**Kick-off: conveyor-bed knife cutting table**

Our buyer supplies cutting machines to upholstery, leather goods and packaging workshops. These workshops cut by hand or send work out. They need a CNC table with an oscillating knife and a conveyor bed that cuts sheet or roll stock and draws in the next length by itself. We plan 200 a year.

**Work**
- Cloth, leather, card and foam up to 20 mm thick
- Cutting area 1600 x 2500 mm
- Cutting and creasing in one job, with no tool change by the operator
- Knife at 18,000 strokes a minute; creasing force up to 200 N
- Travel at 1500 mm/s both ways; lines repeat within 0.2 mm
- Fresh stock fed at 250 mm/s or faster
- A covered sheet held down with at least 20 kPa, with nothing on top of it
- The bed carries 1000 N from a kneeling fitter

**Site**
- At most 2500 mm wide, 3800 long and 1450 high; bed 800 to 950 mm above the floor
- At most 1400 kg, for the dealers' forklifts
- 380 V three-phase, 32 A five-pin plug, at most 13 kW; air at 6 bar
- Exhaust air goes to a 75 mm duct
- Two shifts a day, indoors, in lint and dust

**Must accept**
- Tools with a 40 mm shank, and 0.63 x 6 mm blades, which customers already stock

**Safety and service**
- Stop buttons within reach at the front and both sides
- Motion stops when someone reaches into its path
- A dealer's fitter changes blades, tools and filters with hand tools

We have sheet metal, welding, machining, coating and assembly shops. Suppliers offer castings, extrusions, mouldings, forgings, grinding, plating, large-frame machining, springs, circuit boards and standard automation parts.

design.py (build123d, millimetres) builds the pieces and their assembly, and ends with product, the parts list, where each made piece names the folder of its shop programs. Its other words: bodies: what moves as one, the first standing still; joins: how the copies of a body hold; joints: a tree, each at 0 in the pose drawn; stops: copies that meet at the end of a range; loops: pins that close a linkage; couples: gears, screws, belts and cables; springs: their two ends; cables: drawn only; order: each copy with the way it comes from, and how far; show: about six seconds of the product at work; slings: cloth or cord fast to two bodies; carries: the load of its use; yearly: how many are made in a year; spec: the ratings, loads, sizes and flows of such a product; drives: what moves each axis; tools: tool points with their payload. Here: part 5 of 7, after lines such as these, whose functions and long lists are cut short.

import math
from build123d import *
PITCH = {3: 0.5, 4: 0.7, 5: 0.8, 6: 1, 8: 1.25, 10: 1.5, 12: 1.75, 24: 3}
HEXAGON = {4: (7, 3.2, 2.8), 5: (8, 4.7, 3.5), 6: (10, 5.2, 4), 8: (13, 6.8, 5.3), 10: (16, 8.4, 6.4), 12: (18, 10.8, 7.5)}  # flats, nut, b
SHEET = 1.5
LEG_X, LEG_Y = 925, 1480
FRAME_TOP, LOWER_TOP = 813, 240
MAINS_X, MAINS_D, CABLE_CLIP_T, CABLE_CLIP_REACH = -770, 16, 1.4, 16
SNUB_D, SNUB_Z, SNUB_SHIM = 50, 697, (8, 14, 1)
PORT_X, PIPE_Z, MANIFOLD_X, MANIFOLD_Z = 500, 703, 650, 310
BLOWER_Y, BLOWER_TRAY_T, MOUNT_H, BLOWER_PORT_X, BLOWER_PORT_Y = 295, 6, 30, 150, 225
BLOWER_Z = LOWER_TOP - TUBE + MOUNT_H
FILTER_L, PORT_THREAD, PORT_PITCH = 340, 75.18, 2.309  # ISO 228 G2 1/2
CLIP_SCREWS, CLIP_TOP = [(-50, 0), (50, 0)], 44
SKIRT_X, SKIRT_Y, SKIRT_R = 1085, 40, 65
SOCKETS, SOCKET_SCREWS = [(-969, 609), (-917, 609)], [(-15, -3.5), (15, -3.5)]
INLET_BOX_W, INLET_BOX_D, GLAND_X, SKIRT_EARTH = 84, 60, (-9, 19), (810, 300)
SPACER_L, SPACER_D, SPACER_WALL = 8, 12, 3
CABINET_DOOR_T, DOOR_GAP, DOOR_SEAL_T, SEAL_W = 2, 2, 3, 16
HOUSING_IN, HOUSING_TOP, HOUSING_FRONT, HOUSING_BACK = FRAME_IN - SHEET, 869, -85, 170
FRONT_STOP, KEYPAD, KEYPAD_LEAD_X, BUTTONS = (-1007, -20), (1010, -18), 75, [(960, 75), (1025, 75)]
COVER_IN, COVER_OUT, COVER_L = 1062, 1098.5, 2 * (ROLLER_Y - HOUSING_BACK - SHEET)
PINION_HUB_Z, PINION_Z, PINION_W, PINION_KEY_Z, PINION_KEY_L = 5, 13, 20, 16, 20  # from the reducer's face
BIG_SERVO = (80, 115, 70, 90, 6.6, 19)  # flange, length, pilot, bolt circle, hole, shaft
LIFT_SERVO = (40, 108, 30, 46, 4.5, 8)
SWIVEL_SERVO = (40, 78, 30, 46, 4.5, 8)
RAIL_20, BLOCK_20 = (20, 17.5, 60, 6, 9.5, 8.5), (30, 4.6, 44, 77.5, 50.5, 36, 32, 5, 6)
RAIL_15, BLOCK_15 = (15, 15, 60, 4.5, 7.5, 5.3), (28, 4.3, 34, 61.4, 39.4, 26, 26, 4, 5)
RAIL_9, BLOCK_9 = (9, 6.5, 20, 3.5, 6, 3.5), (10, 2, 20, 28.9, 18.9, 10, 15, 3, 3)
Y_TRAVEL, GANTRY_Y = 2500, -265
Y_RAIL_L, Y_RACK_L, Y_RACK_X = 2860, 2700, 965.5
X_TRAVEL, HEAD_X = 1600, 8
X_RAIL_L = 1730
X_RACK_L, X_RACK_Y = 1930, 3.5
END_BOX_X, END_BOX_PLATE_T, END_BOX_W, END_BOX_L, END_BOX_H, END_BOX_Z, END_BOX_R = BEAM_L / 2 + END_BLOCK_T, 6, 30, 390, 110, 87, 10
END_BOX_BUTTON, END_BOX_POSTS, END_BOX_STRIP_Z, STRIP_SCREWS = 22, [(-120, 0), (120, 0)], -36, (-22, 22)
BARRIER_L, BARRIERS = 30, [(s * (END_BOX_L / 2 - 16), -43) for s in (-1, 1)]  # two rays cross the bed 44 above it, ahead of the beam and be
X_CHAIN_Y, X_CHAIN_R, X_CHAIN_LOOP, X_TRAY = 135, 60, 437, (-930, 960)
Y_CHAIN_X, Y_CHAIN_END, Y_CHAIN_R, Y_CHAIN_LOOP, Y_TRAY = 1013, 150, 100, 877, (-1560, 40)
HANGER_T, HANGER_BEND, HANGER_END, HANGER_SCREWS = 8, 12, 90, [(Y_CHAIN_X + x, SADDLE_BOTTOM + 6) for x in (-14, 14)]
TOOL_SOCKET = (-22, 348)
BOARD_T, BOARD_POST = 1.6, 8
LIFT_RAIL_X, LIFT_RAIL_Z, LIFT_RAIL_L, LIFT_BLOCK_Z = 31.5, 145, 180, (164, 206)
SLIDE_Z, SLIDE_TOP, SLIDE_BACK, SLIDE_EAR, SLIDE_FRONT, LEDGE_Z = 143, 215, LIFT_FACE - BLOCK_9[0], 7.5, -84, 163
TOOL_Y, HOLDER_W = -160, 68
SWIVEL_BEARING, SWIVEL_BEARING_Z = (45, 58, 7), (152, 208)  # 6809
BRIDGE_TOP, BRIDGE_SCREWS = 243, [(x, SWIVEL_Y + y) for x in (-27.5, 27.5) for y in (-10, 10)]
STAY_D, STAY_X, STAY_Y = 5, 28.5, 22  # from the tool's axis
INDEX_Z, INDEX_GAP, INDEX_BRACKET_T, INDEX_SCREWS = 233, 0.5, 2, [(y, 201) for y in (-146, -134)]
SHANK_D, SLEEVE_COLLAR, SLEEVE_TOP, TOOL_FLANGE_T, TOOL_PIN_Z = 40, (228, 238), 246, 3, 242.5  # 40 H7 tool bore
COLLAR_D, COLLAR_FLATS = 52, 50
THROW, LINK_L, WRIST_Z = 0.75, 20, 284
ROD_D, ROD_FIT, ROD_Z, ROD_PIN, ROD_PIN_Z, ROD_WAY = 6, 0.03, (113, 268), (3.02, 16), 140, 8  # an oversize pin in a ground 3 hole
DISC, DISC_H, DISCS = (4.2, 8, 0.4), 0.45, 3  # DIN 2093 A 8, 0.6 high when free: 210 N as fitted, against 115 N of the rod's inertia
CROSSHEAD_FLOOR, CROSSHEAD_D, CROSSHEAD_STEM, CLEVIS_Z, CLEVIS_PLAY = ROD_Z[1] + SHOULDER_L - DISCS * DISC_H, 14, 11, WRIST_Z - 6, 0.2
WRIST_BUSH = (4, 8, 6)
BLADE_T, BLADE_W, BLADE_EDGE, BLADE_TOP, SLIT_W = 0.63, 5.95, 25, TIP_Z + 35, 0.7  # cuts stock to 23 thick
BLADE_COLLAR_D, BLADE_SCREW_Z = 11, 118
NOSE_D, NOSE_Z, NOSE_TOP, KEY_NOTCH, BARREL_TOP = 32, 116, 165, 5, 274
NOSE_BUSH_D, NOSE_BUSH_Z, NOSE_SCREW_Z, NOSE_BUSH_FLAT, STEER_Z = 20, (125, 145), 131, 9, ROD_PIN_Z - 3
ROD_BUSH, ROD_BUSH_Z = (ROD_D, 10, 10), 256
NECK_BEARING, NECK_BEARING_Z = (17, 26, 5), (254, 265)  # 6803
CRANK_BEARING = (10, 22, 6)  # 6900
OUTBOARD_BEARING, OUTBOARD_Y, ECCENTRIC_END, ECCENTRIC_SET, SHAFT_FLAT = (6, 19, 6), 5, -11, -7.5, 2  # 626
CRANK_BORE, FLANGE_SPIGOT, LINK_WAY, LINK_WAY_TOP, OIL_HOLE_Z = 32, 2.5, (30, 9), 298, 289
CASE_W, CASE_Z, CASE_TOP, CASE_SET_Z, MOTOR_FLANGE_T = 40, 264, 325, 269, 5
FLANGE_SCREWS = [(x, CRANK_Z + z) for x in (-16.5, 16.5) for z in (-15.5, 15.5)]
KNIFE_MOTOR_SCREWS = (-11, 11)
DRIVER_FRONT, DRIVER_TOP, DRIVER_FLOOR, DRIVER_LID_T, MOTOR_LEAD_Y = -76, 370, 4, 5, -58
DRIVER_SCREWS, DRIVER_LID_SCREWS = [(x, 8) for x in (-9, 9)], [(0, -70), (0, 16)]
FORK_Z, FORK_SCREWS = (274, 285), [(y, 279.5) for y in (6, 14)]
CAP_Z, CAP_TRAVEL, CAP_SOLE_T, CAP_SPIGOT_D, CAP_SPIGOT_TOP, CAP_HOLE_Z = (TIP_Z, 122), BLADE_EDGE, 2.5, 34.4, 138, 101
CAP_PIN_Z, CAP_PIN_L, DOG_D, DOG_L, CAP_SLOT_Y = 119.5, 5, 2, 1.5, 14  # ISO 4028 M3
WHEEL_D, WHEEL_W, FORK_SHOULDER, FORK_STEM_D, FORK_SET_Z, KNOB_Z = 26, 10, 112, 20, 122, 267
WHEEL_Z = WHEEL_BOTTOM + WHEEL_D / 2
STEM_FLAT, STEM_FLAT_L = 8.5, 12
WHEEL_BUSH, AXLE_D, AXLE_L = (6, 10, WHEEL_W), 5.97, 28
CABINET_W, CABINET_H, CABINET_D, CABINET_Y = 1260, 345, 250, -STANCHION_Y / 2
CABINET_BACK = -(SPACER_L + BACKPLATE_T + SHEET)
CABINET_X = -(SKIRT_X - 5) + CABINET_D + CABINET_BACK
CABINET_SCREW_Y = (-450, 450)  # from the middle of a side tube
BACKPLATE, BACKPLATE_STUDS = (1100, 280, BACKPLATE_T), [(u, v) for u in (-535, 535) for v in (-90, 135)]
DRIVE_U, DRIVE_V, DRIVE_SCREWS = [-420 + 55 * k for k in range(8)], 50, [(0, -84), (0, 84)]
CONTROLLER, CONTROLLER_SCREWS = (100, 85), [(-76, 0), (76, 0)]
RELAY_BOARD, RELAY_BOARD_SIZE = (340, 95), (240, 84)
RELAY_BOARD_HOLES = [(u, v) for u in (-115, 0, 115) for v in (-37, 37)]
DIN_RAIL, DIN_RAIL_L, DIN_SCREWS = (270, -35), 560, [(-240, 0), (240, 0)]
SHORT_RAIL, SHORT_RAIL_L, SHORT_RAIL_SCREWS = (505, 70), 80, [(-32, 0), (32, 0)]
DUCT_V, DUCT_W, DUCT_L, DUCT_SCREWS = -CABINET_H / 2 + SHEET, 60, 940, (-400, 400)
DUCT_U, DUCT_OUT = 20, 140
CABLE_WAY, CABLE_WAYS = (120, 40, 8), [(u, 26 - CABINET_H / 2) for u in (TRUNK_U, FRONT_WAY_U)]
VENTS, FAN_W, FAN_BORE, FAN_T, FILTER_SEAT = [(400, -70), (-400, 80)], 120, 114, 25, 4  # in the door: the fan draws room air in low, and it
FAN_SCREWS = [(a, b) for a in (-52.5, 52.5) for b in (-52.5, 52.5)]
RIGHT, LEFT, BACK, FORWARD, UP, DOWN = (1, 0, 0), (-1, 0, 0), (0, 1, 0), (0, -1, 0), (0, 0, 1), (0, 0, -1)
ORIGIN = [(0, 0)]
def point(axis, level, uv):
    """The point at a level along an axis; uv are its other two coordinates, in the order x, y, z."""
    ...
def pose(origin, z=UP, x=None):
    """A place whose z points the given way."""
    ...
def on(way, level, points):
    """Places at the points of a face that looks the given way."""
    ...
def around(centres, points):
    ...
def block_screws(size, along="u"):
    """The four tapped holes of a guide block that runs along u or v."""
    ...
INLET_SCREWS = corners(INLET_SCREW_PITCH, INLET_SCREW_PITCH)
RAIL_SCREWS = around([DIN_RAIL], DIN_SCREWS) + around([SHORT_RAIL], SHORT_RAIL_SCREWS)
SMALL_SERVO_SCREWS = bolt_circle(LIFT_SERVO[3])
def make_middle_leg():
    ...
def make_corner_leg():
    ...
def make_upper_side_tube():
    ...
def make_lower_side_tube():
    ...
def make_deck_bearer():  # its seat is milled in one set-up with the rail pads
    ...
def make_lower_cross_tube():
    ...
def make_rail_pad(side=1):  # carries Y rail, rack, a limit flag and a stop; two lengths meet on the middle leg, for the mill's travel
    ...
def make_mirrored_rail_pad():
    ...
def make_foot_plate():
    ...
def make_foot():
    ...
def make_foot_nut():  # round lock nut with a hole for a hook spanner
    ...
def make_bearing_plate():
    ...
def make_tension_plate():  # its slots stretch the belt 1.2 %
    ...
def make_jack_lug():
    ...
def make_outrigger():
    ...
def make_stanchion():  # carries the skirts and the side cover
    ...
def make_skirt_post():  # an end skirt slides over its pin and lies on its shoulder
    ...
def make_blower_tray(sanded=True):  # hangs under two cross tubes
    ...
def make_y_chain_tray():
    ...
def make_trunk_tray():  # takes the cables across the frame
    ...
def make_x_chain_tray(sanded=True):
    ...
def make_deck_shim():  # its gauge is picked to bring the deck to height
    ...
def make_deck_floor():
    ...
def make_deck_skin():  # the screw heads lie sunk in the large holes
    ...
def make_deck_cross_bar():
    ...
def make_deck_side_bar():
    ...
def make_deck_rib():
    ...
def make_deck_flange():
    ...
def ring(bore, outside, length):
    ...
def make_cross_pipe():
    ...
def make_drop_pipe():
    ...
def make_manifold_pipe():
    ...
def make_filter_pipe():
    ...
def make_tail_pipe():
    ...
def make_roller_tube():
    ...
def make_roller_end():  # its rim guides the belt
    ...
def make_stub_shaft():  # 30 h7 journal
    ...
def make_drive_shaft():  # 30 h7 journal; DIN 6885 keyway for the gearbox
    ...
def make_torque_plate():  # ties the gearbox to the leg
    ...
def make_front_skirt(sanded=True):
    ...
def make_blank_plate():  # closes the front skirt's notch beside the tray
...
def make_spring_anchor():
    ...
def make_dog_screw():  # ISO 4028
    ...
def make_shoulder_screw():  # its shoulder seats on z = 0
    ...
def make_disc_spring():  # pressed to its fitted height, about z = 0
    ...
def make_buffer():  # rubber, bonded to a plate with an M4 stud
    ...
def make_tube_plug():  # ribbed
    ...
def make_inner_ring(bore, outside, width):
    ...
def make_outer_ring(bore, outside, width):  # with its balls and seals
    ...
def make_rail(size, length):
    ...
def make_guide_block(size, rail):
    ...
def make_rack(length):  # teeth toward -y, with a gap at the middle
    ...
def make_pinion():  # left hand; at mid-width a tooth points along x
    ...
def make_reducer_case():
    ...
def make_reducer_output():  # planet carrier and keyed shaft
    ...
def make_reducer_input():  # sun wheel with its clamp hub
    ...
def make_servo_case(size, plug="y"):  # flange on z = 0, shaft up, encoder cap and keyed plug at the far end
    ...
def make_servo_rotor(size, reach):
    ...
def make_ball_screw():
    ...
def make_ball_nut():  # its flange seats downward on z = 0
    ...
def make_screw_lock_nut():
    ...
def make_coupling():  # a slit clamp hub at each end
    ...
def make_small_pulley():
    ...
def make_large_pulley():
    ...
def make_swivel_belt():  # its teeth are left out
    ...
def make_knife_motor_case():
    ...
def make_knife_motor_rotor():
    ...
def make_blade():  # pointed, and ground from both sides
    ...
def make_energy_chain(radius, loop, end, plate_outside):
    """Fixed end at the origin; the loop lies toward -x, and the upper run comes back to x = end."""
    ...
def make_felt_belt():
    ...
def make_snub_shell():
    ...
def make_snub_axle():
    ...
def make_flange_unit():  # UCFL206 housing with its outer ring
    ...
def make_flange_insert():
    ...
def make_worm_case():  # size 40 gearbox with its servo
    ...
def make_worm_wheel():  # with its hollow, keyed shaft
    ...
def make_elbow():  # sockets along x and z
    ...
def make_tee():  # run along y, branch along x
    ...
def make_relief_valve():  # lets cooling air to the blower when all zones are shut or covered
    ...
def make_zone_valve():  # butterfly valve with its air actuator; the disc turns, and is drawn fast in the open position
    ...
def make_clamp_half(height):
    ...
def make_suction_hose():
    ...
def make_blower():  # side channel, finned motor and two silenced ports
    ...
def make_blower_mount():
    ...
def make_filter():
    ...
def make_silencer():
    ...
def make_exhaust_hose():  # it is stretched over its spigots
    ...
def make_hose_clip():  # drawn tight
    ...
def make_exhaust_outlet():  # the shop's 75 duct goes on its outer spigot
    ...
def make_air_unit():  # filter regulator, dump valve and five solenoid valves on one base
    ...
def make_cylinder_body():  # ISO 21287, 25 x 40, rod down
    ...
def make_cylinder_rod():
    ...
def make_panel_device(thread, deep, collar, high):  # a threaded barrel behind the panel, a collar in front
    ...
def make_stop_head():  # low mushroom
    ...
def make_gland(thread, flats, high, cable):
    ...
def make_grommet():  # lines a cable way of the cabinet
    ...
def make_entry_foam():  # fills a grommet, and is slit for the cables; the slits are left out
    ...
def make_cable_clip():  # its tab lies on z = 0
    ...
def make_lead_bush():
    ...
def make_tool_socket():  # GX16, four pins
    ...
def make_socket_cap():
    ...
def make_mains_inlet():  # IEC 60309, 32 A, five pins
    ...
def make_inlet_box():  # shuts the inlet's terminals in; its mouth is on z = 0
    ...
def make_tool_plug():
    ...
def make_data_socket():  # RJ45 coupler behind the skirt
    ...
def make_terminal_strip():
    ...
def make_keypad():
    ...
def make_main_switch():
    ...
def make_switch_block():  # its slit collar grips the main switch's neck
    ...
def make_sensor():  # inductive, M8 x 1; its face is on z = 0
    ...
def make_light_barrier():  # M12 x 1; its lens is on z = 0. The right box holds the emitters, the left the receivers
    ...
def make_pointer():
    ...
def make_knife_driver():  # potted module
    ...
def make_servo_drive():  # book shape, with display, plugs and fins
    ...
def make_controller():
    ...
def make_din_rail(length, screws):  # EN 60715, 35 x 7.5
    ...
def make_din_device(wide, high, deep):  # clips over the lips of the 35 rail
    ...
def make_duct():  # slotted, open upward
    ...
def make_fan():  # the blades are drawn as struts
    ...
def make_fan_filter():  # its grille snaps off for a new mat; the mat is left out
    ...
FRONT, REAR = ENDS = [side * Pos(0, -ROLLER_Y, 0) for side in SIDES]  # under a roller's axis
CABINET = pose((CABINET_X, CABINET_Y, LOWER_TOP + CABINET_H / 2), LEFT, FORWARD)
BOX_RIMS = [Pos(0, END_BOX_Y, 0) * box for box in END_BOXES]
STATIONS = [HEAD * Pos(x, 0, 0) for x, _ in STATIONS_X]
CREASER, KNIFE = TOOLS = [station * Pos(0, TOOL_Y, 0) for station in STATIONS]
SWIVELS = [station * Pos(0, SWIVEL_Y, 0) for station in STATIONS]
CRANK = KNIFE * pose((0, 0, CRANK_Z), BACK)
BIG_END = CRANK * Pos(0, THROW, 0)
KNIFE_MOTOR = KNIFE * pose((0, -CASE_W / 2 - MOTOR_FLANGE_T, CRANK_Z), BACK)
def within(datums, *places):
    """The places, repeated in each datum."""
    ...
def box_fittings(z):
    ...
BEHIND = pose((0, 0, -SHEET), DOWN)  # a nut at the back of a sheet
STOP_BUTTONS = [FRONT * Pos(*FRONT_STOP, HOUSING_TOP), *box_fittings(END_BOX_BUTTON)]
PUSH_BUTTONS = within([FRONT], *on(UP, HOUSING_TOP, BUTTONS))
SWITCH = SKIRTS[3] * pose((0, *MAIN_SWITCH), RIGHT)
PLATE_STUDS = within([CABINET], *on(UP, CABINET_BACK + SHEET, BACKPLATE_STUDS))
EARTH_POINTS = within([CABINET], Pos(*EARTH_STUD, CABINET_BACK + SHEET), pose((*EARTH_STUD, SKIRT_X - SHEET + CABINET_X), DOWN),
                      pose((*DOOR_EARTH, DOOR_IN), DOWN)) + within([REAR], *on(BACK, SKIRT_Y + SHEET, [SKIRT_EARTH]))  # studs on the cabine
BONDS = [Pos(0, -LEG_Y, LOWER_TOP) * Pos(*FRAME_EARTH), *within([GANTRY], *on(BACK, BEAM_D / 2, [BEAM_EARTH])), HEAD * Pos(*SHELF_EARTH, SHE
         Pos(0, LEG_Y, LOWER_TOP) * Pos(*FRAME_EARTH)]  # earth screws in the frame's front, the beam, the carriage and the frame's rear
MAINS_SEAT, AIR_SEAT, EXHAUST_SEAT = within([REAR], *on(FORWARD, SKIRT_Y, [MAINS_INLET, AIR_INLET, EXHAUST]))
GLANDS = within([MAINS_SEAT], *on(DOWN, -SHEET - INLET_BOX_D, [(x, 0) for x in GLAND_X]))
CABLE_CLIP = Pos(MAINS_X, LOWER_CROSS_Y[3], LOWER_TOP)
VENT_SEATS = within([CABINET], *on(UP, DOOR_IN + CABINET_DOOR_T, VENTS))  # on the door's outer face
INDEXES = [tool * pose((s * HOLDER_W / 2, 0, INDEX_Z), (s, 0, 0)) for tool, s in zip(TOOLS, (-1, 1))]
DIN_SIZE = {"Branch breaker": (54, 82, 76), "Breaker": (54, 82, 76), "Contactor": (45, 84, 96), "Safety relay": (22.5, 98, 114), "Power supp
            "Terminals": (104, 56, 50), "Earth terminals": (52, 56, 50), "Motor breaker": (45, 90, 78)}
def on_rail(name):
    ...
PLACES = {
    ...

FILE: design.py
    "Bridge screw": within(STATIONS, *on(UP, BRIDGE_TOP - 6, BRIDGE_SCREWS)),
    "Swivel servo": within(SWIVELS, pose((0, 0, BRIDGE_TOP), DOWN)),
    "Swivel rotor": within(SWIVELS, pose((0, 0, BRIDGE_TOP), DOWN)),
    "Swivel servo screw": within(SWIVELS, *on(UP, BRIDGE_TOP + 5, SMALL_SERVO_SCREWS)),
    "Left index bracket": STATIONS[:1],
    "Right index bracket": STATIONS[1:],
    "Index bracket screw": [station * place for station, s in zip(STATIONS, (-1, 1)) for place in on((s, 0, 0), s * (HOLDER_W / 2 + INDEX_BRACKET_T), INDEX_SCREWS)],
    "Index sensor": within(INDEXES, Pos(0, 0, INDEX_GAP + (COLLAR_D - HOLDER_W) / 2)),
    "Index sensor nut": within(INDEXES, pose((0, 0, 0), DOWN), Pos(0, 0, INDEX_BRACKET_T)),
    "Stay rod": [tool * Pos(s * STAY_X, STAY_Y, SLIDE_TOP - 10) for tool, s in zip(TOOLS, (1, -1))],
    "Tool pin": within(TOOLS, pose((0, 14, TOOL_PIN_Z), BACK)),
    # Oscillating knife
    "Knife barrel": [KNIFE],
    "Rod bush": [KNIFE * Pos(0, 0, ROD_BUSH_Z)],
    "Nose bush": [KNIFE],
    "Nose bush screw": [KNIFE * pose((0, -NOSE_BUSH_FLAT - 6, NOSE_SCREW_Z), FORWARD)],
    "Blade rod": [KNIFE],
    "Rod pin": [KNIFE * pose((-ROD_PIN[1] / 2, 0, ROD_PIN_Z), RIGHT)],
    "Blade collar": [KNIFE],
    "Blade": [KNIFE],
    "Blade screw": [KNIFE * pose((BLADE_T / 2 + 5, 0, BLADE_SCREW_Z), RIGHT)],
    "Crosshead": [KNIFE],
    "Disc spring": [KNIFE * pose((0, 0, CROSSHEAD_FLOOR + (k + 0.5) * DISC_H), (UP, DOWN)[k % 2]) for k in range(DISCS)],
    "Swivel screw": [KNIFE * Pos(0, 0, ROD_Z[1])],
    "Wrist pin": [KNIFE * pose((0, -7, WRIST_Z), BACK)],
    "Link": [KNIFE * pose((0, 0, WRIST_Z), FORWARD)],
    "Wrist bush": [KNIFE * pose((0, -WRIST_BUSH[2] / 2, WRIST_Z), BACK)],
    "Crank bearing outer ring": [BIG_END * Pos(0, 0, -CRANK_BEARING[2] / 2)],
    "Crank bearing inner ring": [BIG_END * Pos(0, 0, -CRANK_BEARING[2] / 2)],
    "Outboard bearing outer ring": [CRANK * Pos(0, 0, OUTBOARD_Y)],
    "Outboard bearing inner ring": [CRANK * Pos(0, 0, OUTBOARD_Y)],
    "Eccentric": [CRANK],
    "Eccentric screw": [CRANK * pose((0, -SHAFT_FLAT - 10, ECCENTRIC_SET), FORWARD)],
    "Knife motor": [KNIFE_MOTOR],
    "Knife rotor": [KNIFE_MOTOR],
    "Knife motor screw": within([KNIFE_MOTOR], *on(UP, MOTOR_FLANGE_T + FLANGE_SPIGOT, [(x, 0) for x in KNIFE_MOTOR_SCREWS])),
    "Motor flange": [KNIFE],
    "Motor flange screw": within([KNIFE], *on(FORWARD, -CASE_W / 2 - MOTOR_FLANGE_T, FLANGE_SCREWS)),
    "Neck collar": [KNIFE],
    "Neck bearing outer ring": within([KNIFE], *[Pos(0, 0, z) for z in NECK_BEARING_Z]),
    "Neck bearing inner ring": within([KNIFE], *[Pos(0, 0, z) for z in NECK_BEARING_Z]),
    "Neck nut": [KNIFE],
    "Crank case": [KNIFE],
    "Bearing plug": [CRANK],
    "Case screw": within([KNIFE], pose((0, 19.98, CASE_SET_Z), BACK), pose((19.98, 0, CASE_SET_Z), RIGHT)),
    "Oil plug": [KNIFE * pose((0, CASE_W / 2, OIL_HOLE_Z), BACK)],
    "Stay fork": [KNIFE],
    "Stay fork screw": within([KNIFE], *on(LEFT, 0.5 - STAY_X, FORK_SCREWS)),
    "Driver box": [KNIFE],
    "Driver box screw": within([KNIFE], *on(UP, CASE_TOP + DRIVER_FLOOR, DRIVER_SCREWS)),
    "Knife driver": [KNIFE * Pos(0, -24, CASE_TOP + DRIVER_FLOOR)],
    "Driver lid": [KNIFE],
    "Driver lid screw": within([KNIFE], *on(UP, DRIVER_TOP + DRIVER_LID_T, DRIVER_LID_SCREWS)),
    "Lead bush": [KNIFE * Pos(0, MOTOR_LEAD_Y, CASE_TOP + DRIVER_FLOOR)],
    "Knife gland": [KNIFE * pose((0, DRIVER_FRONT, TOOL_SOCKET[1]), FORWARD)],
    "Presser cap": [KNIFE],
    "Cap pin": [KNIFE * pose((0, NOSE_D / 2 + CAP_PIN_L - DOG_L, CAP_PIN_Z), BACK)],

    "Presser spring": [KNIFE * Pos(0, 0, CAP_Z[1])],
    # Creasing tool
    "Creaser body": [CREASER],
    "Creaser fork": [CREASER],
    "Fork set screw": [CREASER * pose((0, -STEM_FLAT - 8, FORK_SET_Z), FORWARD)],
    "Creasing wheel": [CREASER * pose((0, 0, WHEEL_Z), RIGHT)],
    "Wheel bush": [CREASER * pose((-WHEEL_W / 2, 0, WHEEL_Z), RIGHT)],
    "Wheel axle": [CREASER * pose((-AXLE_L / 2, 0, WHEEL_Z), RIGHT)],
    "Draw bar": [CREASER * Pos(0, 0, KNOB_Z + 14)],
    "Creaser knob": [CREASER * Pos(0, 0, KNOB_Z)],
    # Controls
    "Stop button": STOP_BUTTONS,
    "Stop mushroom": STOP_BUTTONS,
    "Stop button nut": within(STOP_BUTTONS, BEHIND),
    "Light barrier": within(BOX_RIMS, *on(RIGHT, 0, BARRIERS)),
    "Light barrier nut": within(BOX_RIMS, *on(RIGHT, END_BOX_PLATE_T, BARRIERS)),
    "Reset button": box_fittings(-END_BOX_BUTTON),
    "Reset button nut": within(box_fittings(-END_BOX_BUTTON), BEHIND),
    "Push button": PUSH_BUTTONS,
    "Push button nut": within(PUSH_BUTTONS, BEHIND),
    "Keypad": [FRONT * Pos(*KEYPAD, HOUSING_TOP)],
    "Data socket": within([FRONT], *[Pos(x, SKIRT_Y + SHEET, z) for x, z in SOCKETS]),
    "Socket screw": within([FRONT], *on(FORWARD, SKIRT_Y, around(SOCKETS, SOCKET_SCREWS))),
    "Main switch": [SWITCH],
    "Main switch nut": [SWITCH * BEHIND],
    "Switch block": [SWITCH],
    "Mains inlet": [MAINS_SEAT],
    "Inlet screw": within([MAINS_SEAT], *on(UP, 6, INLET_SCREWS)),
    "Inlet box": [MAINS_SEAT * Pos(0, 0, -SHEET)],
    "Mains gland": GLANDS[:1],
    "Earth gland": GLANDS[1:],
    "Cable clip": [CABLE_CLIP],
    "Cable clip screw": [CABLE_CLIP * Pos(CABLE_CLIP_REACH, 0, 2 * CABLE_CLIP_T)],
    "Air inlet": [AIR_SEAT],
    "Air inlet nut": [AIR_SEAT * BEHIND],
    # Cabinet
    "Cabinet": [CABINET],
    "Cabinet end": within([CABINET], Pos(-CABINET_W / 2, 0, 0), Pos(CABINET_W / 2 - SHEET, 0, 0)),
    "Cabinet grommet": within([CABINET], *on(DOWN, CABINET_BACK, CABLE_WAYS)),
    "Entry foam": within([CABINET], *on(DOWN, CABINET_BACK, CABLE_WAYS)),
    "Cabinet seal": [CABINET * Pos(0, 0, SKIRT_X - SHEET + CABINET_X)],
    "Cabinet bolt": on(UP, LOWER_TOP + SHEET, [(-LEG_X, y - LEG_Y / 2) for y in CABINET_SCREW_Y]),
    "Backplate stud": PLATE_STUDS,
    "Backplate spacer": PLATE_STUDS,
    "Earth stud": EARTH_POINTS,
    "Earth washer": within(EARTH_POINTS, Pos(0, 0, 0.8 + HEXAGON[5][1])),
    "Earth nut": within(EARTH_POINTS, Pos(0, 0, 0.8), Pos(0, 0, 1.4 + HEXAGON[5][1])),
    "Bond washer": BONDS,
    "Earth screw": within(BONDS, Pos(0, 0, 0.6)),
    "Backplate": [CABINET],
    "Backplate nut": within([CABINET], *on(UP, 0, BACKPLATE_STUDS)),
    "Axis drive": within([CABINET], *[Pos(u, DRIVE_V, 0) for u in DRIVE_U[:3]]),
    "Tool drive": within([CABINET], *[Pos(u, DRIVE_V, 0) for u in DRIVE_U[3:7]]),
    "Feed drive": [CABINET * Pos(DRIVE_U[7], DRIVE_V, 0)],
    "Controller": [CABINET * Pos(*CONTROLLER, 0)],
    "Drive screw": within([CABINET], *on(UP, 3, around([(u, DRIVE_V) for u in DRIVE_U], DRIVE_SCREWS) + around([CONTROLLER], CONTROLLER_SCREWS))),
    "Relay board": [CABINET * Pos(*RELAY_BOARD, BOARD_POST)],
    "Relay board post": within([CABINET], *on(UP, 0, around([RELAY_BOARD], RELAY_BOARD_HOLES))),
    "Relay board screw": within([CABINET], *on(UP, BOARD_POST + BOARD_T, around([RELAY_BOARD], RELAY_BOARD_HOLES))),
    "Mounting rail": [CABINET * Pos(*DIN_RAIL, 0)],
    "Short mounting rail": [CABINET * Pos(*SHORT_RAIL, 0)],
    "Mounting rail screw": within([CABINET], *on(UP, 1, RAIL_SCREWS)),
    "Breaker": on_rail("Breaker"),
    "Branch breaker": on_rail("Branch breaker"),
    "Motor breaker": on_rail("Motor breaker"),
    "Contactor": on_rail("Contactor"),
    "Safety relay": on_rail("Safety relay"),
    "Power supply": on_rail("Power supply"),
    "Terminals": on_rail("Terminals"),
    "Earth terminals": on_rail("Earth terminals"),
    "Wiring duct": [CABINET * Pos(DUCT_U, DUCT_V, DUCT_OUT)],
    "Duct screw": within([CABINET], *on(FORWARD, DUCT_V - SHEET, [(DUCT_U + u, DUCT_OUT) for u in DUCT_SCREWS])),
    "Duct nut": within([CABINET], *on(BACK, DUCT_V + 2, [(DUCT_U + u, DUCT_OUT) for u in DUCT_SCREWS])),
    "Fan": [VENT_SEATS[0] * pose((0, 0, -CABINET_DOOR_T), DOWN)],
    "Fan filter": VENT_SEATS,
    "Fan screw": within(VENT_SEATS[:1], *on(UP, FILTER_SEAT, FAN_SCREWS)),
    "Vent screw": within(VENT_SEATS[1:], *on(UP, FILTER_SEAT, FAN_SCREWS)),
    "Fan nut": within(VENT_SEATS[:1], *on(DOWN, -CABINET_DOOR_T - FAN_T, FAN_SCREWS)) + within(VENT_SEATS[1:], *on(DOWN, -CABINET_DOOR_T, FAN_SCREWS)),
}


def placed(name, piece):
    return [place * piece for place in PLACES[name]]


if __name__ == "__main__":
    assembly = Compound(children=[
        *placed("Corner leg", make_corner_leg()),  # Corner leg
        *placed("Middle leg", make_middle_leg()),  # Middle leg
        *placed("Upper side tube", make_upper_side_tube()),  # Upper side tube
        *placed("Lower side tube", make_lower_side_tube()),  # Lower side tube
        *placed("Deck bearer", make_deck_bearer()),  # Deck bearer
        *placed("Lower cross tube", make_lower_cross_tube()),  # Lower cross tube
        *placed("Rail pad", make_rail_pad()),  # Rail pad
        *placed("Mirrored rail pad", make_mirrored_rail_pad()),  # Mirrored rail pad
        *placed("Foot plate", make_foot_plate()),  # Foot plate
        *placed("Bearing plate", make_bearing_plate()),  # Bearing plate
        *placed("Tension plate", make_tension_plate()),  # Tension plate
        *placed("Jack lug", make_jack_lug()),  # Jack lug
        *placed("Outrigger", make_outrigger()),  # Outrigger
        *placed("Tube plug", make_tube_plug()),  # Tube plug
        *placed("Stanchion", make_stanchion()),  # Stanchion
        *placed("Skirt post", make_skirt_post()),  # Skirt post
        *placed("Blower tray", make_blower_tray()),  # Blower tray
        *placed("Y chain tray", make_y_chain_tray()),  # Y chain tray
        *placed("Trunk tray", make_trunk_tray()),  # Trunk tray
        *placed("Foot", make_foot()),  # Foot
        *placed("Foot nut", make_foot_nut()),  # Foot nut
        *placed("Foot stud", make_threaded_rod(24, 120)),  # Foot stud
        *placed("Deck shim", make_deck_shim()),  # Deck shim
        *placed("Deck floor", make_deck_floor()),  # Deck floor
        *placed("Deck cross bar", make_deck_cross_bar()),  # Deck cross bar
        *placed("Deck side bar", make_deck_side_bar()),  # Deck side bar
        *placed("Deck rib", make_deck_rib()),  # Deck rib
        *placed("Deck skin", make_deck_skin()),  # Deck skin
        *placed("Deck screw", make_button_screw(5, 60)),  # Deck screw
        *placed("Deck flange", make_deck_flange()),  # Deck flange
        *placed("Elbow", make_elbow()),  # Elbow
        *placed("Cross pipe", make_cross_pipe()),  # Cross pipe
        *placed("Drop pipe", make_drop_pipe()),  # Drop pipe
        *placed("Zone valve", make_zone_valve()),  # Zone valve
        *placed("Tee", make_tee()),  # Tee
        *placed("Manifold pipe", make_manifold_pipe()),  # Manifold pipe
        *placed("Tail pipe", make_tail_pipe()),  # Tail pipe
        *placed("Relief valve", make_relief_valve()),  # Relief valve
        *placed("Pipe cradle", make_clamp_half(MANIFOLD_Z - LOWER_TOP)),  # Pipe cradle
        *placed("Pipe clamp", make_clamp_half(CLIP_TOP)),  # Pipe clamp
        *placed("Pipe clamp screw", make_cap_screw(5, 120)),  # Pipe clamp screw
        *placed("Suction hose", make_suction_hose()),  # Suction hose
        *placed("Filter pipe", make_filter_pipe()),  # Filter pipe
        *placed("Filter", make_filter()),  # Filter
        *placed("Silencer", make_silencer()),  # Silencer
        *placed("Exhaust hose", make_exhaust_hose()),  # Exhaust hose
        *placed("Hose clip", make_hose_clip()),  # Hose clip
        *placed("Exhaust outlet", make_exhaust_outlet()),  # Exhaust outlet
        *placed("Outlet screw", make_button_screw(4, 10)),  # Outlet screw
        *placed("Outlet nut", make_nut(4)),  # Outlet nut
        *placed("Blower", make_blower()),  # Blower
        *placed("Blower mount", make_blower_mount()),  # Blower mount
        *placed("Blower screw", make_cap_screw(8, 16)),  # Blower screw
        *placed("Air unit", make_air_unit()),  # Air unit
        *placed("Air unit screw", make_cap_screw(5, 12)),  # Air unit screw
        *placed("Roller tube", make_roller_tube()),  # Roller tube
        *placed("Roller end", make_roller_end()),  # Roller end
        *placed("Drive shaft", make_drive_shaft()),  # Drive shaft
        *placed("Stub shaft", make_stub_shaft()),  # Stub shaft
        *placed("Flange unit", make_flange_unit()),  # Flange unit
        *placed("Flange insert", make_flange_insert()),  # Flange insert
        *placed("Insert screw", make_set_screw(6, 6)),  # Insert screw
        *placed("Flange washer", ring(13, 24, 2.5)),  # Flange washer
        *placed("Flange bolt", make_hex_bolt(12, 40)),  # Flange bolt
        *placed("Flange nut washer", ring(13, 24, 2.5)),  # Flange nut washer
        *placed("Flange nut", make_nut(12)),  # Flange nut
        *placed("Jack screw", make_hex_bolt(10, 80)),  # Jack screw
        *placed("Jack nut", make_nut(10)),  # Jack nut
        *placed("Snub axle", make_snub_axle()),  # Snub axle
        *placed("Snub shell", make_snub_shell()),  # Snub shell
        *placed("Snub shim", ring(*SNUB_SHIM)),  # Snub shim
        *placed("Snub screw", make_cap_screw(8, 25)),  # Snub screw
        *placed("Felt belt", make_felt_belt()),  # Felt belt
        *placed("Torque plate", make_torque_plate()),  # Torque plate
        *placed("Feed gearbox", make_worm_case()),  # Feed gearbox
        *placed("Feed output", make_worm_wheel()),  # Feed output
        *placed("Feed key", make_key(6, 40)),  # Feed key
        *placed("Gearbox screw", make_button_screw(6, 16)),  # Gearbox screw
        *placed("Torque plate screw", make_cap_screw(5, 12)),  # Torque plate screw
        *placed("Front skirt", make_front_skirt()),  # Front skirt
        *placed("Socket plate", make_socket_plate()),  # Socket plate
        *placed("Blank plate", make_blank_plate()),  # Blank plate
        *placed("Rear skirt", make_rear_skirt()),  # Rear skirt
        *placed("Filter hatch", make_filter_hatch()),  # Filter hatch
        *placed("Tray", make_tray()),  # Tray
        *placed("Tray cheek", make_tray_cheek()),  # Tray cheek
        *placed("Side skirt", make_side_skirt()),  # Side skirt
        *placed("Cabinet skirt", make_cabinet_skirt()),  # Cabinet skirt
        *placed("Seam screw", make_button_screw(5, 8)),  # Seam screw
        *placed("Side door", make_side_door()),  # Side door
        *placed("Cabinet door", make_cabinet_door()),  # Cabinet door
        *placed("Door seal", make_door_seal()),  # Door seal
        *placed("Door nut", make_clinch_nut()),  # Door nut
        *placed("Door screw", make_button_screw(5, 8)),  # Door screw
        *placed("Left panel", make_left_panel()),  # Left panel
        *placed("Right panel", make_right_panel()),  # Right panel
        *placed("Centre panel", make_centre_panel()),  # Centre panel
        *placed("Panel stud", make_weld_stud()),  # Panel stud
        *placed("Panel spacer", ring(7, 12, SPACER_L)),  # Panel spacer
        *placed("Panel washer", ring(5.3, 10, 1)),  # Panel washer
        *placed("Panel nut", make_nut(5)),  # Panel nut
        *placed("Corner spacer", make_corner_spacer()),  # Corner spacer
        *placed("Corner screw", make_button_screw(5, 30)),  # Corner screw
        *placed("Left housing", make_left_housing()),  # Left housing
        *placed("Right housing", make_right_housing()),  # Right housing
        *placed("Rear housing", make_rear_housing()),  # Rear housing
        *placed("Inner cheek", make_inner_cheek()),  # Inner cheek
        *placed("Outer cheek", make_outer_cheek()),  # Outer cheek
        *placed("Rear inner cheek", make_rear_inner_cheek()),  # Rear inner cheek
        *placed("Rear outer cheek", make_rear_outer_cheek()),  # Rear outer cheek
        *placed("Housing screw", make_button_screw(5, 8)),  # Housing screw
        *placed("Side plate", make_side_plate()),  # Side plate
        *placed("Side plate screw", make_button_screw(5, 12)),  # Side plate screw
        *placed("Left hand side cover", make_left_hand_side_cover()),  # Left hand side cover
        *placed("Right hand side cover", make_right_hand_side_cover()),  # Right hand side cover
        *placed("Side cover cap", make_side_cover_cap()),  # Side cover cap
        *placed("Side cover spacer", ring(5.3, 12, COVER_OUT - SHEET - SKIRT_X)),  # Side cover spacer
        *placed("Upper cover spacer", make_upper_cover_spacer()),  # Upper cover spacer
        *placed("Side cover screw", make_button_screw(5, 25)),  # Side cover screw
        *placed("Y rail", make_rail(RAIL_20, Y_RAIL_L)),  # Y rail
        *placed("Y rail screw", make_cap_screw(5, 20)),  # Y rail screw
        *placed("Y block", make_guide_block(BLOCK_20, RAIL_20)),  # Y block
        *placed("Y rack", make_rack(Y_RACK_L)),  # Y rack
        *placed("Y rack screw", make_cap_screw(5, 25)),  # Y rack screw
        *placed("End stop", make_end_stop()),  # End stop
        *placed("Buffer", make_buffer()),  # Buffer
        *placed("Stop screw", make_cap_screw(6, 14)),  # Stop screw
        *placed("Limit flag", make_limit_flag()),  # Limit flag
        *placed("Flag screw", make_cap_screw(4, 14)),  # Flag screw
        *placed("Saddle", make_saddle()),  # Saddle
        *placed("Saddle screw", make_cap_screw(5, 12)),  # Saddle screw
        *placed("Upright", make_upright()),  # Upright
        *placed("Upright foot screw", make_cap_screw(6, 20)),  # Upright foot screw
        *placed("Upright head screw", make_cap_screw(6, 20)),  # Upright head screw
        *placed("Beam seat", make_beam_seat()),  # Beam seat
        *placed("Beam screw", make_cap_screw(6, 16)),  # Beam screw
        *placed("Beam dowel", make_dowel(8, 20)),  # Beam dowel
        *placed("Support cover", make_support_cover()),  # Support cover
        *placed("Support cover screw", make_button_screw(4, 8)),  # Support cover screw
        *placed("Drive bracket", make_drive_bracket()),  # Drive bracket
        *placed("Drive bracket washer", ring(6.4, 12, 1.6)),  # Drive bracket washer
        *placed("Drive bracket screw", make_cap_screw(6, 55)),  # Drive bracket screw
        *placed("Y sensor", make_sensor()),  # Y sensor
        *placed("Y sensor nut", make_nut(8, 13, 4)),  # Y sensor nut
        *placed("Reducer case", make_reducer_case()),  # Reducer case
        *placed("Reducer output", make_reducer_output()),  # Reducer output
        *placed("Reducer input", make_reducer_input()),  # Reducer input
        *placed("Reducer screw", make_cap_screw(5, 16)),  # Reducer screw
        *placed("Axis servo", make_servo_case(BIG_SERVO)),  # Axis servo
        *placed("Axis rotor", make_servo_rotor(BIG_SERVO, 35)),  # Axis rotor
        *placed("Axis servo screw", make_cap_screw(6, 20)),  # Axis servo screw
        *placed("Pinion", make_pinion()),  # Pinion
        *placed("Pinion key", make_key(5, PINION_KEY_L)),  # Pinion key
        *placed("Pinion washer", make_pinion_washer()),  # Pinion washer
        *placed("Pinion screw", make_sunk_screw(5, 16)),  # Pinion screw
        *placed("Beam", make_beam()),  # Beam
        *placed("X rail", make_rail(RAIL_15, X_RAIL_L)),  # X rail
        *placed("X rail screw", make_cap_screw(4, 16)),  # X rail screw
        *placed("X rack", make_rack(X_RACK_L)),  # X rack
        *placed("X rack screw", make_cap_screw(5, 25)),  # X rack screw
        *placed("End block", make_end_block()),  # End block
        *placed("End box plate", make_end_box_plate()),  # End box plate
        *placed("End box band", make_end_box_band()),  # End box band
        *placed("End box screw", make_cap_screw(6, 55)),  # End box screw
        *placed("Lid post", make_standoff(4, 7, END_BOX_W)),  # Lid post
        *placed("End box lid", make_end_box_lid()),  # End box lid
        *placed("End box lid screw", make_button_screw(4, 8)),  # End box lid screw
        *placed("Terminal strip", make_terminal_strip()),  # Terminal strip
        *placed("Strip screw", make_cap_screw(3, 10)),  # Strip screw
        *placed("Cable hood", make_cable_hood()),  # Cable hood
        *placed("Beam spacer", ring(7, 12, SPACER_L)),  # Beam spacer
        *placed("Hood screw", make_button_screw(5, 20)),  # Hood screw
        *placed("Tray bracket", make_tray_bracket()),  # Tray bracket
        *placed("Tray bracket screw", make_button_screw(6, 12)),  # Tray bracket screw
        *placed("X chain tray", make_x_chain_tray()),  # X chain tray
        *placed("Chain hanger", make_chain_hanger()),  # Chain hanger
        *placed("Hanger screw", make_cap_screw(5, 20)),  # Hanger screw
        *placed("X chain", make_energy_chain(X_CHAIN_R, X_CHAIN_LOOP, HEAD_X, False)),  # X chain
        *placed("Y chain", make_energy_chain(Y_CHAIN_R, Y_CHAIN_LOOP, GANTRY_Y + HANGER_END - Y_CHAIN_END, True)),  # Y chain
        *placed("X chain screw", make_button_screw(4, 12)),  # X chain screw
        *placed("Y chain screw", make_button_screw(4, 8)),  # Y chain screw
        *placed("Chain nut", make_nut(4)),  # Chain nut
        *placed("Clamp cylinder", make_cylinder_body()),  # Clamp cylinder
        *placed("Clamp rod", make_cylinder_rod()),  # Clamp rod
        *placed("Cylinder screw", make_button_screw(5, 12)),  # Cylinder screw
        *placed("Clamp bar", make_clamp_bar()),  # Clamp bar
        *placed("Clamp pad", make_clamp_pad()),  # Clamp pad
        *placed("Clamp bar screw", make_sunk_screw(6, 20)),  # Clamp bar screw
        *placed("X block", make_guide_block(BLOCK_15, RAIL_15)),  # X block
        *placed("Carriage plate", make_carriage_plate()),  # Carriage plate
        *placed("Carriage screw", make_cap_screw(4, 10)),  # Carriage screw
        *placed("Carriage shelf", make_carriage_shelf()),  # Carriage shelf
        *placed("Shelf screw", make_cap_screw(5, 16)),  # Shelf screw
        *placed("X drive plate", make_x_drive_plate()),  # X drive plate
        *placed("Pinion guard", make_pinion_guard()),  # Pinion guard
        *placed("Drive plate washer", ring(5.3, 10, 1)),  # Drive plate washer
        *placed("Pinion guard screw", make_cap_screw(5, 35)),  # Pinion guard screw
        *placed("X sensor", make_sensor()),  # X sensor
        *placed("X sensor nut", make_nut(8, 13, 4)),  # X sensor nut
        *placed("Lift plate", make_lift_plate()),  # Lift plate
        *placed("Lift plate screw", make_cap_screw(6, 16)),  # Lift plate screw
        *placed("Lift plate dowel", make_dowel(5, 16)),  # Lift plate dowel
        *placed("Motor plate", make_motor_plate()),  # Motor plate
        *placed("Motor plate screw", make_cap_screw(4, 20)),  # Motor plate screw
        *placed("Pointer clamp", make_pointer_clamp()),  # Pointer clamp
        *placed("Pointer", make_pointer()),  # Pointer
        *placed("Pointer set screw", make_set_screw(3, 5)),  # Pointer set screw
        *placed("Pointer screw", make_cap_screw(3, 12)),  # Pointer screw
        *placed("Head board", make_head_board()),  # Head board
        *placed("Head board post", make_standoff(3, 5.5, BOARD_POST)),  # Head board post
        *placed("Head board screw", make_button_screw(3, 6)),  # Head board screw
        *placed("Head post", make_head_post()),  # Head post
        *placed("Head post screw", make_cap_screw(5, 20)),  # Head post screw
        *placed("Head cover", make_head_cover()),  # Head cover
        *placed("Lift cover", make_lift_cover()),  # Lift cover
        *placed("Head lid", make_head_lid()),  # Head lid
        *placed("Head cover screw", make_button_screw(4, 8)),  # Head cover screw
        *placed("Lid thumb screw", make_thumb_screw()),  # Lid thumb screw
        *placed("Tool socket", make_tool_socket()),  # Tool socket
        *placed("Tool socket nut", make_nut(16, 19, 3)),  # Tool socket nut
        *placed("Socket cap", make_socket_cap()),  # Socket cap
        *placed("Tool plug", make_tool_plug()),  # Tool plug
        *placed("Lift rail", make_rail(RAIL_9, LIFT_RAIL_L)),  # Lift rail
        *placed("Lift rail screw", make_cap_screw(3, 10)),  # Lift rail screw
        *placed("Lift block", make_guide_block(BLOCK_9, RAIL_9)),  # Lift block
        *placed("Lift slide", make_lift_slide()),  # Lift slide
        *placed("Slide screw", make_cap_screw(3, 10)),  # Slide screw
        *placed("Ball screw", make_ball_screw()),  # Ball screw
        *placed("Ball nut", make_ball_nut()),  # Ball nut
        *placed("Ball nut screw", make_cap_screw(3, 10)),  # Ball nut screw
        *placed("Thrust block", make_thrust_block()),  # Thrust block
        *placed("Thrust block screw", make_cap_screw(5, 20)),  # Thrust block screw
        *placed("Thrust bearing outer ring", make_outer_ring(8, 22, 7)),  # Thrust bearing outer ring
        *placed("Thrust bearing inner ring", make_inner_ring(8, 22, 7)),  # Thrust bearing inner ring
        *placed("Thrust cap", make_thrust_cap()),  # Thrust cap
        *placed("Thrust cap screw", make_button_screw(3, 8)),  # Thrust cap screw
        *placed("Screw lock nut", make_screw_lock_nut()),  # Screw lock nut
        *placed("Screw foot", make_screw_foot()),  # Screw foot
        *placed("Screw foot screw", make_cap_screw(3, 12)),  # Screw foot screw
        *placed("Foot bearing outer ring", make_outer_ring(6, 13, 5)),  # Foot bearing outer ring
        *placed("Foot bearing inner ring", make_inner_ring(6, 13, 5)),  # Foot bearing inner ring
        *placed("Coupling", make_coupling()),  # Coupling
        *placed("Lift servo", make_servo_case(LIFT_SERVO)),  # Lift servo
        *placed("Lift rotor", make_servo_rotor(LIFT_SERVO, 25)),  # Lift rotor
        *placed("Lift servo screw", make_cap_screw(4, 14)),  # Lift servo screw
        *placed("Lift sensor", make_sensor()),  # Lift sensor
        *placed("Lift sensor nut", make_nut(8, 13, 4)),  # Lift sensor nut
        *placed("Spring mast", make_spring_mast()),  # Spring mast
        *placed("Mast screw", make_cap_screw(4, 20)),  # Mast screw
        *placed("Lift spring", make_lift_spring()),  # Lift spring
        *placed("Spring anchor", make_spring_anchor()),  # Spring anchor
        *placed("Tool holder", make_tool_holder()),  # Tool holder
        *placed("Holder screw", make_cap_screw(6, 25)),  # Holder screw
        *placed("Swivel bearing outer ring", make_outer_ring(*SWIVEL_BEARING)),  # Swivel bearing outer ring
        *placed("Swivel bearing inner ring", make_inner_ring(*SWIVEL_BEARING)),  # Swivel bearing inner ring
        *placed("Sleeve", make_sleeve()),  # Sleeve
        *placed("Sleeve nut", make_sleeve_nut()),  # Sleeve nut
        *placed("Ring nut", make_ring_nut()),  # Ring nut
        *placed("Sleeve pulley", make_large_pulley()),  # Sleeve pulley
        *placed("Swivel belt", make_swivel_belt()),  # Swivel belt
        *placed("Motor pulley", make_small_pulley()),  # Motor pulley
        *placed("Pulley screw", make_set_screw(3, 4)),  # Pulley screw
        *placed("Belt guard", make_belt_guard()),  # Belt guard
        *placed("Guard screw", make_sunk_screw(3, 20)),  # Guard screw
        *placed("Motor bridge", make_motor_bridge()),  # Motor bridge
        *placed("Bridge screw", make_cap_screw(4, 30)),  # Bridge screw
        *placed("Swivel servo", make_servo_case(SWIVEL_SERVO, "z")),  # Swivel servo
        *placed("Swivel rotor", make_servo_rotor(SWIVEL_SERVO, 25)),  # Swivel rotor
        *placed("Swivel servo screw", make_cap_screw(4, 12)),  # Swivel servo screw
        *placed("Left index bracket", make_left_index_bracket()),  # Left index bracket
        *placed("Right index bracket", make_right_index_bracket()),  # Right index bracket
        *placed("Index bracket screw", make_button_screw(3, 6)),  # Index bracket screw
        *placed("Index sensor", make_sensor()),  # Index sensor
        *placed("Index sensor nut", make_nut(8, 13, 4)),  # Index sensor nut
        *placed("Stay rod", make_dowel(STAY_D, 100)),  # Stay rod
        *placed("Tool pin", make_dowel(3, 10)),  # Tool pin
        *placed("Knife barrel", make_knife_barrel()),  # Knife barrel
        *placed("Rod bush", ring(*ROD_BUSH)),  # Rod bush
        *placed("Nose bush", make_nose_bush()),  # Nose bush
        *placed("Nose bush screw", make_set_screw(4, 6)),  # Nose bush screw
        *placed("Blade rod", make_blade_rod()),  # Blade rod
        *placed("Rod pin", make_dowel(*ROD_PIN)),  # Rod pin
        *placed("Blade collar", make_blade_collar()),  # Blade collar
        *placed("Blade", make_blade()),  # Blade
        *placed("Blade screw", make_set_screw(3, 5)),  # Blade screw
        *placed("Crosshead", make_crosshead()),  # Crosshead
        *placed("Disc spring", make_disc_spring()),  # Disc spring
        *placed("Swivel screw", make_shoulder_screw()),  # Swivel screw
        *placed("Wrist pin", make_dowel(4, 14)),  # Wrist pin
        *placed("Link", make_link()),  # Link
        *placed("Wrist bush", ring(WRIST_BUSH[0] + ROD_FIT, *WRIST_BUSH[1:])),  # Wrist bush
        *placed("Crank bearing outer ring", make_outer_ring(*CRANK_BEARING)),  # Crank bearing outer ring
        *placed("Crank bearing inner ring", make_inner_ring(*CRANK_BEARING)),  # Crank bearing inner ring

        *placed("Outboard bearing outer ring", make_outer_ring(*OUTBOARD_BEARING)),  # Outboard bearing outer ring
        *placed("Outboard bearing inner ring", make_inner_ring(*OUTBOARD_BEARING)),  # Outboard bearing inner ring
        *placed("Eccentric", make_eccentric()),  # Eccentric
        *placed("Eccentric screw", make_set_screw(3, 10)),  # Eccentric screw
        *placed("Knife motor", make_knife_motor_case()),  # Knife motor
        *placed("Knife rotor", make_knife_motor_rotor()),  # Knife rotor
        *placed("Knife motor screw", make_sunk_screw(3, 12)),  # Knife motor screw
        *placed("Motor flange", make_motor_flange()),  # Motor flange
        *placed("Motor flange screw", make_cap_screw(3, 12)),  # Motor flange screw
        *placed("Neck collar", make_neck_collar()),  # Neck collar
        *placed("Neck bearing outer ring", make_outer_ring(*NECK_BEARING)),  # Neck bearing outer ring
        *placed("Neck bearing inner ring", make_inner_ring(*NECK_BEARING)),  # Neck bearing inner ring
        *placed("Neck nut", make_neck_nut()),  # Neck nut
        *placed("Crank case", make_crank_case()),  # Crank case
        *placed("Bearing plug", make_bearing_plug()),  # Bearing plug
        *placed("Case screw", make_set_screw(4, 4)),  # Case screw
        *placed("Oil plug", make_button_screw(4, 6)),  # Oil plug
        *placed("Stay fork", make_stay_fork()),  # Stay fork
        *placed("Stay fork screw", make_cap_screw(3, 12)),  # Stay fork screw
        *placed("Driver box", make_driver_box()),  # Driver box
        *placed("Driver box screw", make_cap_screw(4, 12)),  # Driver box screw
        *placed("Knife driver", make_knife_driver()),  # Knife driver
        *placed("Driver lid", make_driver_lid()),  # Driver lid
        *placed("Driver lid screw", make_sunk_screw(3, 10)),  # Driver lid screw
        *placed("Lead bush", make_lead_bush()),  # Lead bush
        *placed("Knife gland", make_gland(12, 14, 16, 6)),  # Knife gland
        *placed("Presser cap", make_presser_cap()),  # Presser cap
        *placed("Cap pin", make_dog_screw()),  # Cap pin
        *placed("Presser spring", make_presser_spring()),  # Presser spring
        *placed("Creaser body", make_creaser_body()),  # Creaser body
        *placed("Creaser fork", make_creaser_fork()),  # Creaser fork
        *placed("Fork set screw", make_set_screw(8, 8)),  # Fork set screw
        *placed("Creasing wheel", make_creasing_wheel()),  # Creasing wheel
        *placed("Wheel bush", ring(*WHEEL_BUSH)),  # Wheel bush
        *placed("Wheel axle", make_wheel_axle()),  # Wheel axle
        *placed("Draw bar", make_threaded_rod(8, 160)),  # Draw bar
        *placed("Creaser knob", make_creaser_knob()),  # Creaser knob
        *placed("Stop button", make_panel_device(22, 40, 28, 3)),  # Stop button
        *placed("Stop mushroom", make_stop_head()),  # Stop mushroom
        *placed("Stop button nut", make_nut(22, 25, 3)),  # Stop button nut
        *placed("Light barrier", make_light_barrier()),  # Light barrier
        *placed("Light barrier nut", make_nut(12, 17, 4)),  # Light barrier nut
        *placed("Reset button", make_panel_device(22, 40, 30, 12)),  # Reset button
        *placed("Reset button nut", make_nut(22, 25, 3)),  # Reset button nut
        *placed("Push button", make_panel_device(22, 28, 30, 9)),  # Push button
        *placed("Push button nut", make_nut(22, 25, 3)),  # Push button nut
        *placed("Keypad", make_keypad()),  # Keypad
        *placed("Data socket", make_data_socket()),  # Data socket
        *placed("Socket screw", make_button_screw(3, 8)),  # Socket screw
        *placed("Main switch", make_main_switch()),  # Main switch
        *placed("Main switch nut", make_nut(22, 25, 3)),  # Main switch nut
        *placed("Switch block", make_switch_block()),  # Switch block
        *placed("Mains inlet", make_mains_inlet()),  # Mains inlet
        *placed("Inlet screw", make_button_screw(4, 16)),  # Inlet screw
        *placed("Inlet box", make_inlet_box()),  # Inlet box
        *placed("Mains gland", make_gland(25, 30, 24, MAINS_D)),  # Mains gland
        *placed("Earth gland", make_gland(12, 14, 16, 5)),  # Earth gland
        *placed("Cable clip", make_cable_clip()),  # Cable clip
        *placed("Cable clip screw", make_button_screw(5, 10)),  # Cable clip screw
        *placed("Air inlet", make_gland(16, 19, 18, 8)),  # Air inlet
        *placed("Air inlet nut", make_nut(16, 19, 3)),  # Air inlet nut
        *placed("Cabinet", make_cabinet()),  # Cabinet
        *placed("Cabinet end", make_cabinet_end()),  # Cabinet end
        *placed("Cabinet grommet", make_grommet()),  # Cabinet grommet
        *placed("Entry foam", make_entry_foam()),  # Entry foam
        *placed("Cabinet seal", make_cabinet_seal()),  # Cabinet seal
        *placed("Cabinet bolt", make_hex_bolt(5, 10)),  # Cabinet bolt
        *placed("Backplate stud", make_weld_stud()),  # Backplate stud
        *placed("Backplate spacer", ring(7, 12, SPACER_L)),  # Backplate spacer
        *placed("Earth stud", make_weld_stud()),  # Earth stud
        *placed("Earth washer", ring(5.3, 10, 0.6)),  # Earth washer
        *placed("Earth nut", make_nut(5)),  # Earth nut
        *placed("Bond washer", ring(5.3, 10, 0.6)),  # Bond washer
        *placed("Earth screw", make_button_screw(5, 8)),  # Earth screw
        *placed("Backplate", make_backplate()),  # Backplate
        *placed("Backplate nut", make_nut(5)),  # Backplate nut
        *placed("Axis drive", make_servo_drive()),  # Axis drive
        *placed("Tool drive", make_servo_drive()),  # Tool drive
        *placed("Feed drive", make_servo_drive()),  # Feed drive
        *placed("Controller", make_controller()),  # Controller
        *placed("Drive screw", make_button_screw(4, 8)),  # Drive screw
        *placed("Relay board", make_relay_board()),  # Relay board
        *placed("Relay board post", make_standoff(3, 5.5, BOARD_POST)),  # Relay board post
        *placed("Relay board screw", make_button_screw(3, 6)),  # Relay board screw
        *placed("Mounting rail", make_din_rail(DIN_RAIL_L, DIN_SCREWS)),  # Mounting rail
        *placed("Short mounting rail", make_din_rail(SHORT_RAIL_L, SHORT_RAIL_SCREWS)),  # Short mounting rail
        *placed("Mounting rail screw", make_button_screw(4, 6)),  # Mounting rail screw
        *placed("Breaker", make_din_device(*DIN_SIZE["Breaker"])),  # Breaker
        *placed("Branch breaker", make_din_device(*DIN_SIZE["Branch breaker"])),  # Branch breaker
        *placed("Motor breaker", make_din_device(*DIN_SIZE["Motor breaker"])),  # Motor breaker
        *placed("Contactor", make_din_device(*DIN_SIZE["Contactor"])),  # Contactor
        *placed("Safety relay", make_din_device(*DIN_SIZE["Safety relay"])),  # Safety relay
        *placed("Power supply", make_din_device(*DIN_SIZE["Power supply"])),  # Power supply
        *placed("Terminals", make_din_device(*DIN_SIZE["Terminals"])),  # Terminals
        *placed("Earth terminals", make_din_device(*DIN_SIZE["Earth terminals"])),  # Earth terminals
        *placed("Wiring duct", make_duct()),  # Wiring duct
        *placed("Duct screw", make_button_screw(4, 8)),  # Duct screw
        *placed("Duct nut", make_nut(4)),  # Duct nut
        *placed("Fan", make_fan()),  # Fan
        *placed("Fan filter", make_fan_filter()),  # Fan filter
        *placed("Fan screw", make_button_screw(4, 35)),  # Fan screw
        *placed("Vent screw", make_button_screw(4, 12)),  # Vent screw
        *placed("Fan nut", make_nut(4)),  # Fan nut
    ])

# ---------------------------------------------------------------- Pieces


def made(folder, material, finish, **more):
    return {"folder": folder, "material": material, "finish": finish, **more}


def bought(name, finish=None, material=None, grams=None, threads=None, **more):
    given = {"bought": name, "finish": finish, "material": material, "grams": grams, "threads": threads, **more}
    return {key: value for key, value in given.items() if value}


def female(m, points, axis, a, b, pitch=None):
    return [{"male": False, "d": m, "pitch": pitch or PITCH[m], "from": point(axis, a, uv), "to": point(axis, b, uv)} for uv in points]


def male(m, a, b, pitch=None):
    return [{"male": True, "d": m, "pitch": pitch or PITCH[m], "from": (0, 0, a), "to": (0, 0, b)}]


def guide_threads(size):
    return female(size[7], block_screws(size), "z", size[0], size[0] - size[8])


FRAME, ROLLER, PLATED = ("mild steel S235", "#bdbebf paint"), ("mild steel S235", "#dcdfe3 paint"), ("mild steel S235", "zinc steel")
GREY_PLATE, SHAFT = ("mild steel S235", "#c8c9ca paint"), ("structural steel S355", "#dcdfe3 paint")
GREY, DARK, BLUE = ("steel DC01", "#c8c9ca paint"), ("steel DC01", "#6a6f6d paint"), ("steel DC01", "#2f74cc paint")
GALVANISED, STAINLESS, TURNED_STAINLESS = ("galvanised steel DX51D", "zinc steel"), ("stainless steel 304", "stainless steel"), ("stainless steel 303", "stainless steel")
ALLOY, SPRING = ("alloy steel 42CrMo4", "ground steel"), ("spring steel", "grey steel")
ALU_SHEET, ALU_BAR, SILVER = ("aluminium 5052-H32", "aluminium"), ("aluminium 6061-T6", "aluminium"), ("aluminium 5052-H32", "#d2d2d2 paint")
CLEAR_ALU, BLACK_ALU, HARD_ALU = ("aluminium 6061-T6", "anodised aluminium"), ("aluminium 6061-T6", "black anodised aluminium"), ("aluminium 7075-T6", "anodised aluminium")
GOLD_ALU, SLATE_ALU, GOLD_PROFILE = ("aluminium 6061-T6", "#e6bd4c anodised aluminium"), ("aluminium 6061-T6", "#5d7890 anodised aluminium"), ("aluminium 6063-T6", "#b3a672 anodised aluminium")
BRONZE, BRASS = ("phosphor bronze", "bronze"), ("brass C360", "brass")
PVC, ACETAL, RUBBER, BOARD = ("PVC", "dark grey plastic"), ("acetal (POM)", "black plastic"), ("rubber NBR", "black rubber"), ("FR4", "green plastic")

Y_GUIDE = "profile rail and carriage 20, standard, 2860 long, 17.8 kN"
X_GUIDE = "profile rail and carriage 15, standard, 1730 long, 11.4 kN"
LIFT_GUIDE = "profile rail and carriage miniature 9, standard, 180 long, 1.86 kN"
REDUCER = "planetary reducer 60, 5:1, 40 N m, with clamp hub and adapter for an 80 servo"
AXIS_SERVO = "AC servo motor 80, 220 V 750 W, 2.4 N m, 3000 rpm, 17-bit encoder"
LIFT_MOTOR = "AC servo motor 40, 220 V 100 W, 0.32 N m, 3000 rpm, 17-bit encoder, 24 V brake"
SWIVEL_MOTOR = "AC servo motor 40, 220 V 100 W, 0.32 N m, 3000 rpm, 17-bit encoder"
FEED_DRIVE = "servo worm gearbox motor 40, 60:1, hollow shaft 18, 220 V 400 W, 17-bit encoder"
KNIFE_DRIVE = "brushless motor 30 x 60, 24 V 100 W, 18000 rpm, Hall sensors"
BALL_SCREW = "ball screw and nut 12 x 5, thread 165 long"
THRUST_BEARING = "angular contact ball bearing 708, 8 x 22 x 7"
FOOT_BEARING = "miniature ball bearing 686-2RS, 6 x 13 x 5, sealed"
SLEEVE_BEARING = "thin section ball bearing 6809-2RS, 45 x 58 x 7, sealed"
FLANGE_UNIT = "two-bolt cast flange bearing with set screw, 30 bore, 117 bolt centres"
SNUB = "conveyor roller 50 x 1740, heavy, wall 10, on sealed ball bearings, axle 17 tapped M8"
CYLINDER = "compact air cylinder 25 x 40, inside thread M6"
SENSOR = "inductive sensor M8 x 26, range 2 on all metals, 24 V 10 mA"
STOP_BUTTON = "emergency stop button 22 mm, low 40 mm head, twist release, 2 NC"
WELD_STUD = "weld stud M5 x 20, ISO 13918 PT, steel 4.8, copper plated"
SINTERED = "sintered bronze SINT-A50, oil-soaked"
BOARD_STANDOFF, STANDOFF_THREADS = "hexagon standoff M3 x 8, male and female", male(3, -6, 0) + female(3, ORIGIN, "z", BOARD_POST, BOARD_POST - 6)
INLET_BOX_THREADS = female(4, INLET_SCREWS, "z", 0, -12) + [thread for m, x in zip((25, 12), GLAND_X) for thread in female(m, [(x, 0)], "z", -INLET_BOX_D, 6 - INLET_BOX_D, 1.5)]

PIECES = {
    # Frame
    "Corner leg": made("corner_leg", *FRAME),
    "Middle leg": made("middle_leg", *FRAME),
    "Upper side tube": made("upper_side_tube", *FRAME),
    "Lower side tube": made("lower_side_tube", *FRAME),
    "Deck bearer": made("deck_bearer", *FRAME),
    "Lower cross tube": made("lower_cross_tube", *FRAME),
    "Rail pad": made("rail_pad", *FRAME),
    "Mirrored rail pad": made("mirrored_rail_pad", *FRAME),
    "Foot plate": made("foot_plate", *FRAME),
    "Bearing plate": made("bearing_plate", *FRAME),
    "Tension plate": made("tension_plate", *FRAME),
    "Jack lug": made("jack_lug", *FRAME),
    "Outrigger": made("outrigger", *FRAME),
    "Tube plug": bought("tube end plug or cap, plug for tube 60 x 40 x 1-2.5", "black plastic", "polyethylene", 14),
    "Stanchion": made("stanchion", *FRAME),
    "Skirt post": made("skirt_post", *FRAME),
    "Blower tray": made("blower_tray", *FRAME),
    "Y chain tray": made("y_chain_tray", *GREY),
    "Trunk tray": made("trunk_tray", *GREY),
    "Foot": made("foot", *PLATED),
    "Foot nut": made("foot_nut", *PLATED),
    "Foot stud": bought("ROD M24x120"),
    # Vacuum deck, pipes and air
    "Deck shim": made("deck_shim", *STAINLESS),
    "Deck floor": made("deck_floor", *ALU_SHEET),
    "Deck cross bar": made("deck_cross_bar", *ALU_BAR),
    "Deck side bar": made("deck_side_bar", *ALU_BAR),
    "Deck rib": made("deck_rib", *ALU_SHEET),
    "Deck skin": made("deck_skin", *ALU_SHEET),
    "Deck screw": bought("ISO7380 M5x60"),
    "Deck flange": made("deck_flange", *PVC),
    "Elbow": bought("PVC elbow 50, 90 degrees, solvent sockets", "dark grey plastic", "PVC", 150),
    "Cross pipe": made("cross_pipe", *PVC),
    "Drop pipe": made("drop_pipe", *PVC),
    "Zone valve": bought("PVC butterfly valve 50 with union ends and spring-return air actuator, 6 bar", "dark grey plastic", "PVC", 1550),
    "Tee": bought("PVC reducing tee 75 x 50, solvent sockets", "dark grey plastic", "PVC", 420),
    "Manifold pipe": made("manifold_pipe", *PVC),
    "Tail pipe": made("tail_pipe", *PVC),
    "Relief valve": bought("vacuum relief valve, PVC solvent spigot 75, set to -30 kPa", "dark grey plastic", "PVC", 620),
    "Pipe cradle": bought("pipe clamp 75, lower half", "black plastic", "PP", 160),
    "Pipe clamp": bought("pipe clamp 75, upper half", "black plastic", "PP", 90),
    "Pipe clamp screw": bought("ISO4762 M5x120"),
    "Suction hose": bought("spiral suction hose 75 with clamping cuffs", "black rubber", "rubber", 1100, flexible=True),
    "Filter pipe": made("filter_pipe", *PVC),
    "Filter": bought("in-line vacuum filter G2 1/2", "black paint", "steel", 3000, male(PORT_THREAD, -20, 0, PORT_PITCH)),
    "Silencer": bought("in-line exhaust silencer G2 1/2, hose spigot 75", "black paint", "steel", 2600, male(PORT_THREAD, -20, 0, PORT_PITCH)),
    "Exhaust hose": bought("silicone hot air hose 75, for 200 C", "#b5482a rubber", "silicone", 600, flexible=True),
    "Hose clip": bought("worm drive hose clip 70 to 90, DIN 3017", "stainless steel", "stainless steel", 30),
    "Exhaust outlet": bought("flanged wall connector for 75 duct, a spigot on each side", "zinc steel", "steel", 390),
    "Outlet screw": bought("ISO7380 M4x10"),
    "Outlet nut": bought("ISO4032 M4"),
    "Blower": bought("side-channel blower 380 V 9 kW, 530 m3/h, -32 kPa, with thermal cut-out", "aluminium", "aluminium", 85000,
                     female(PORT_THREAD, [(s * BLOWER_PORT_X, MANIFOLD_Z - BLOWER_Z) for s in (-1, 1)], "y", BLOWER_PORT_Y, BLOWER_PORT_Y - 25, PORT_PITCH)),
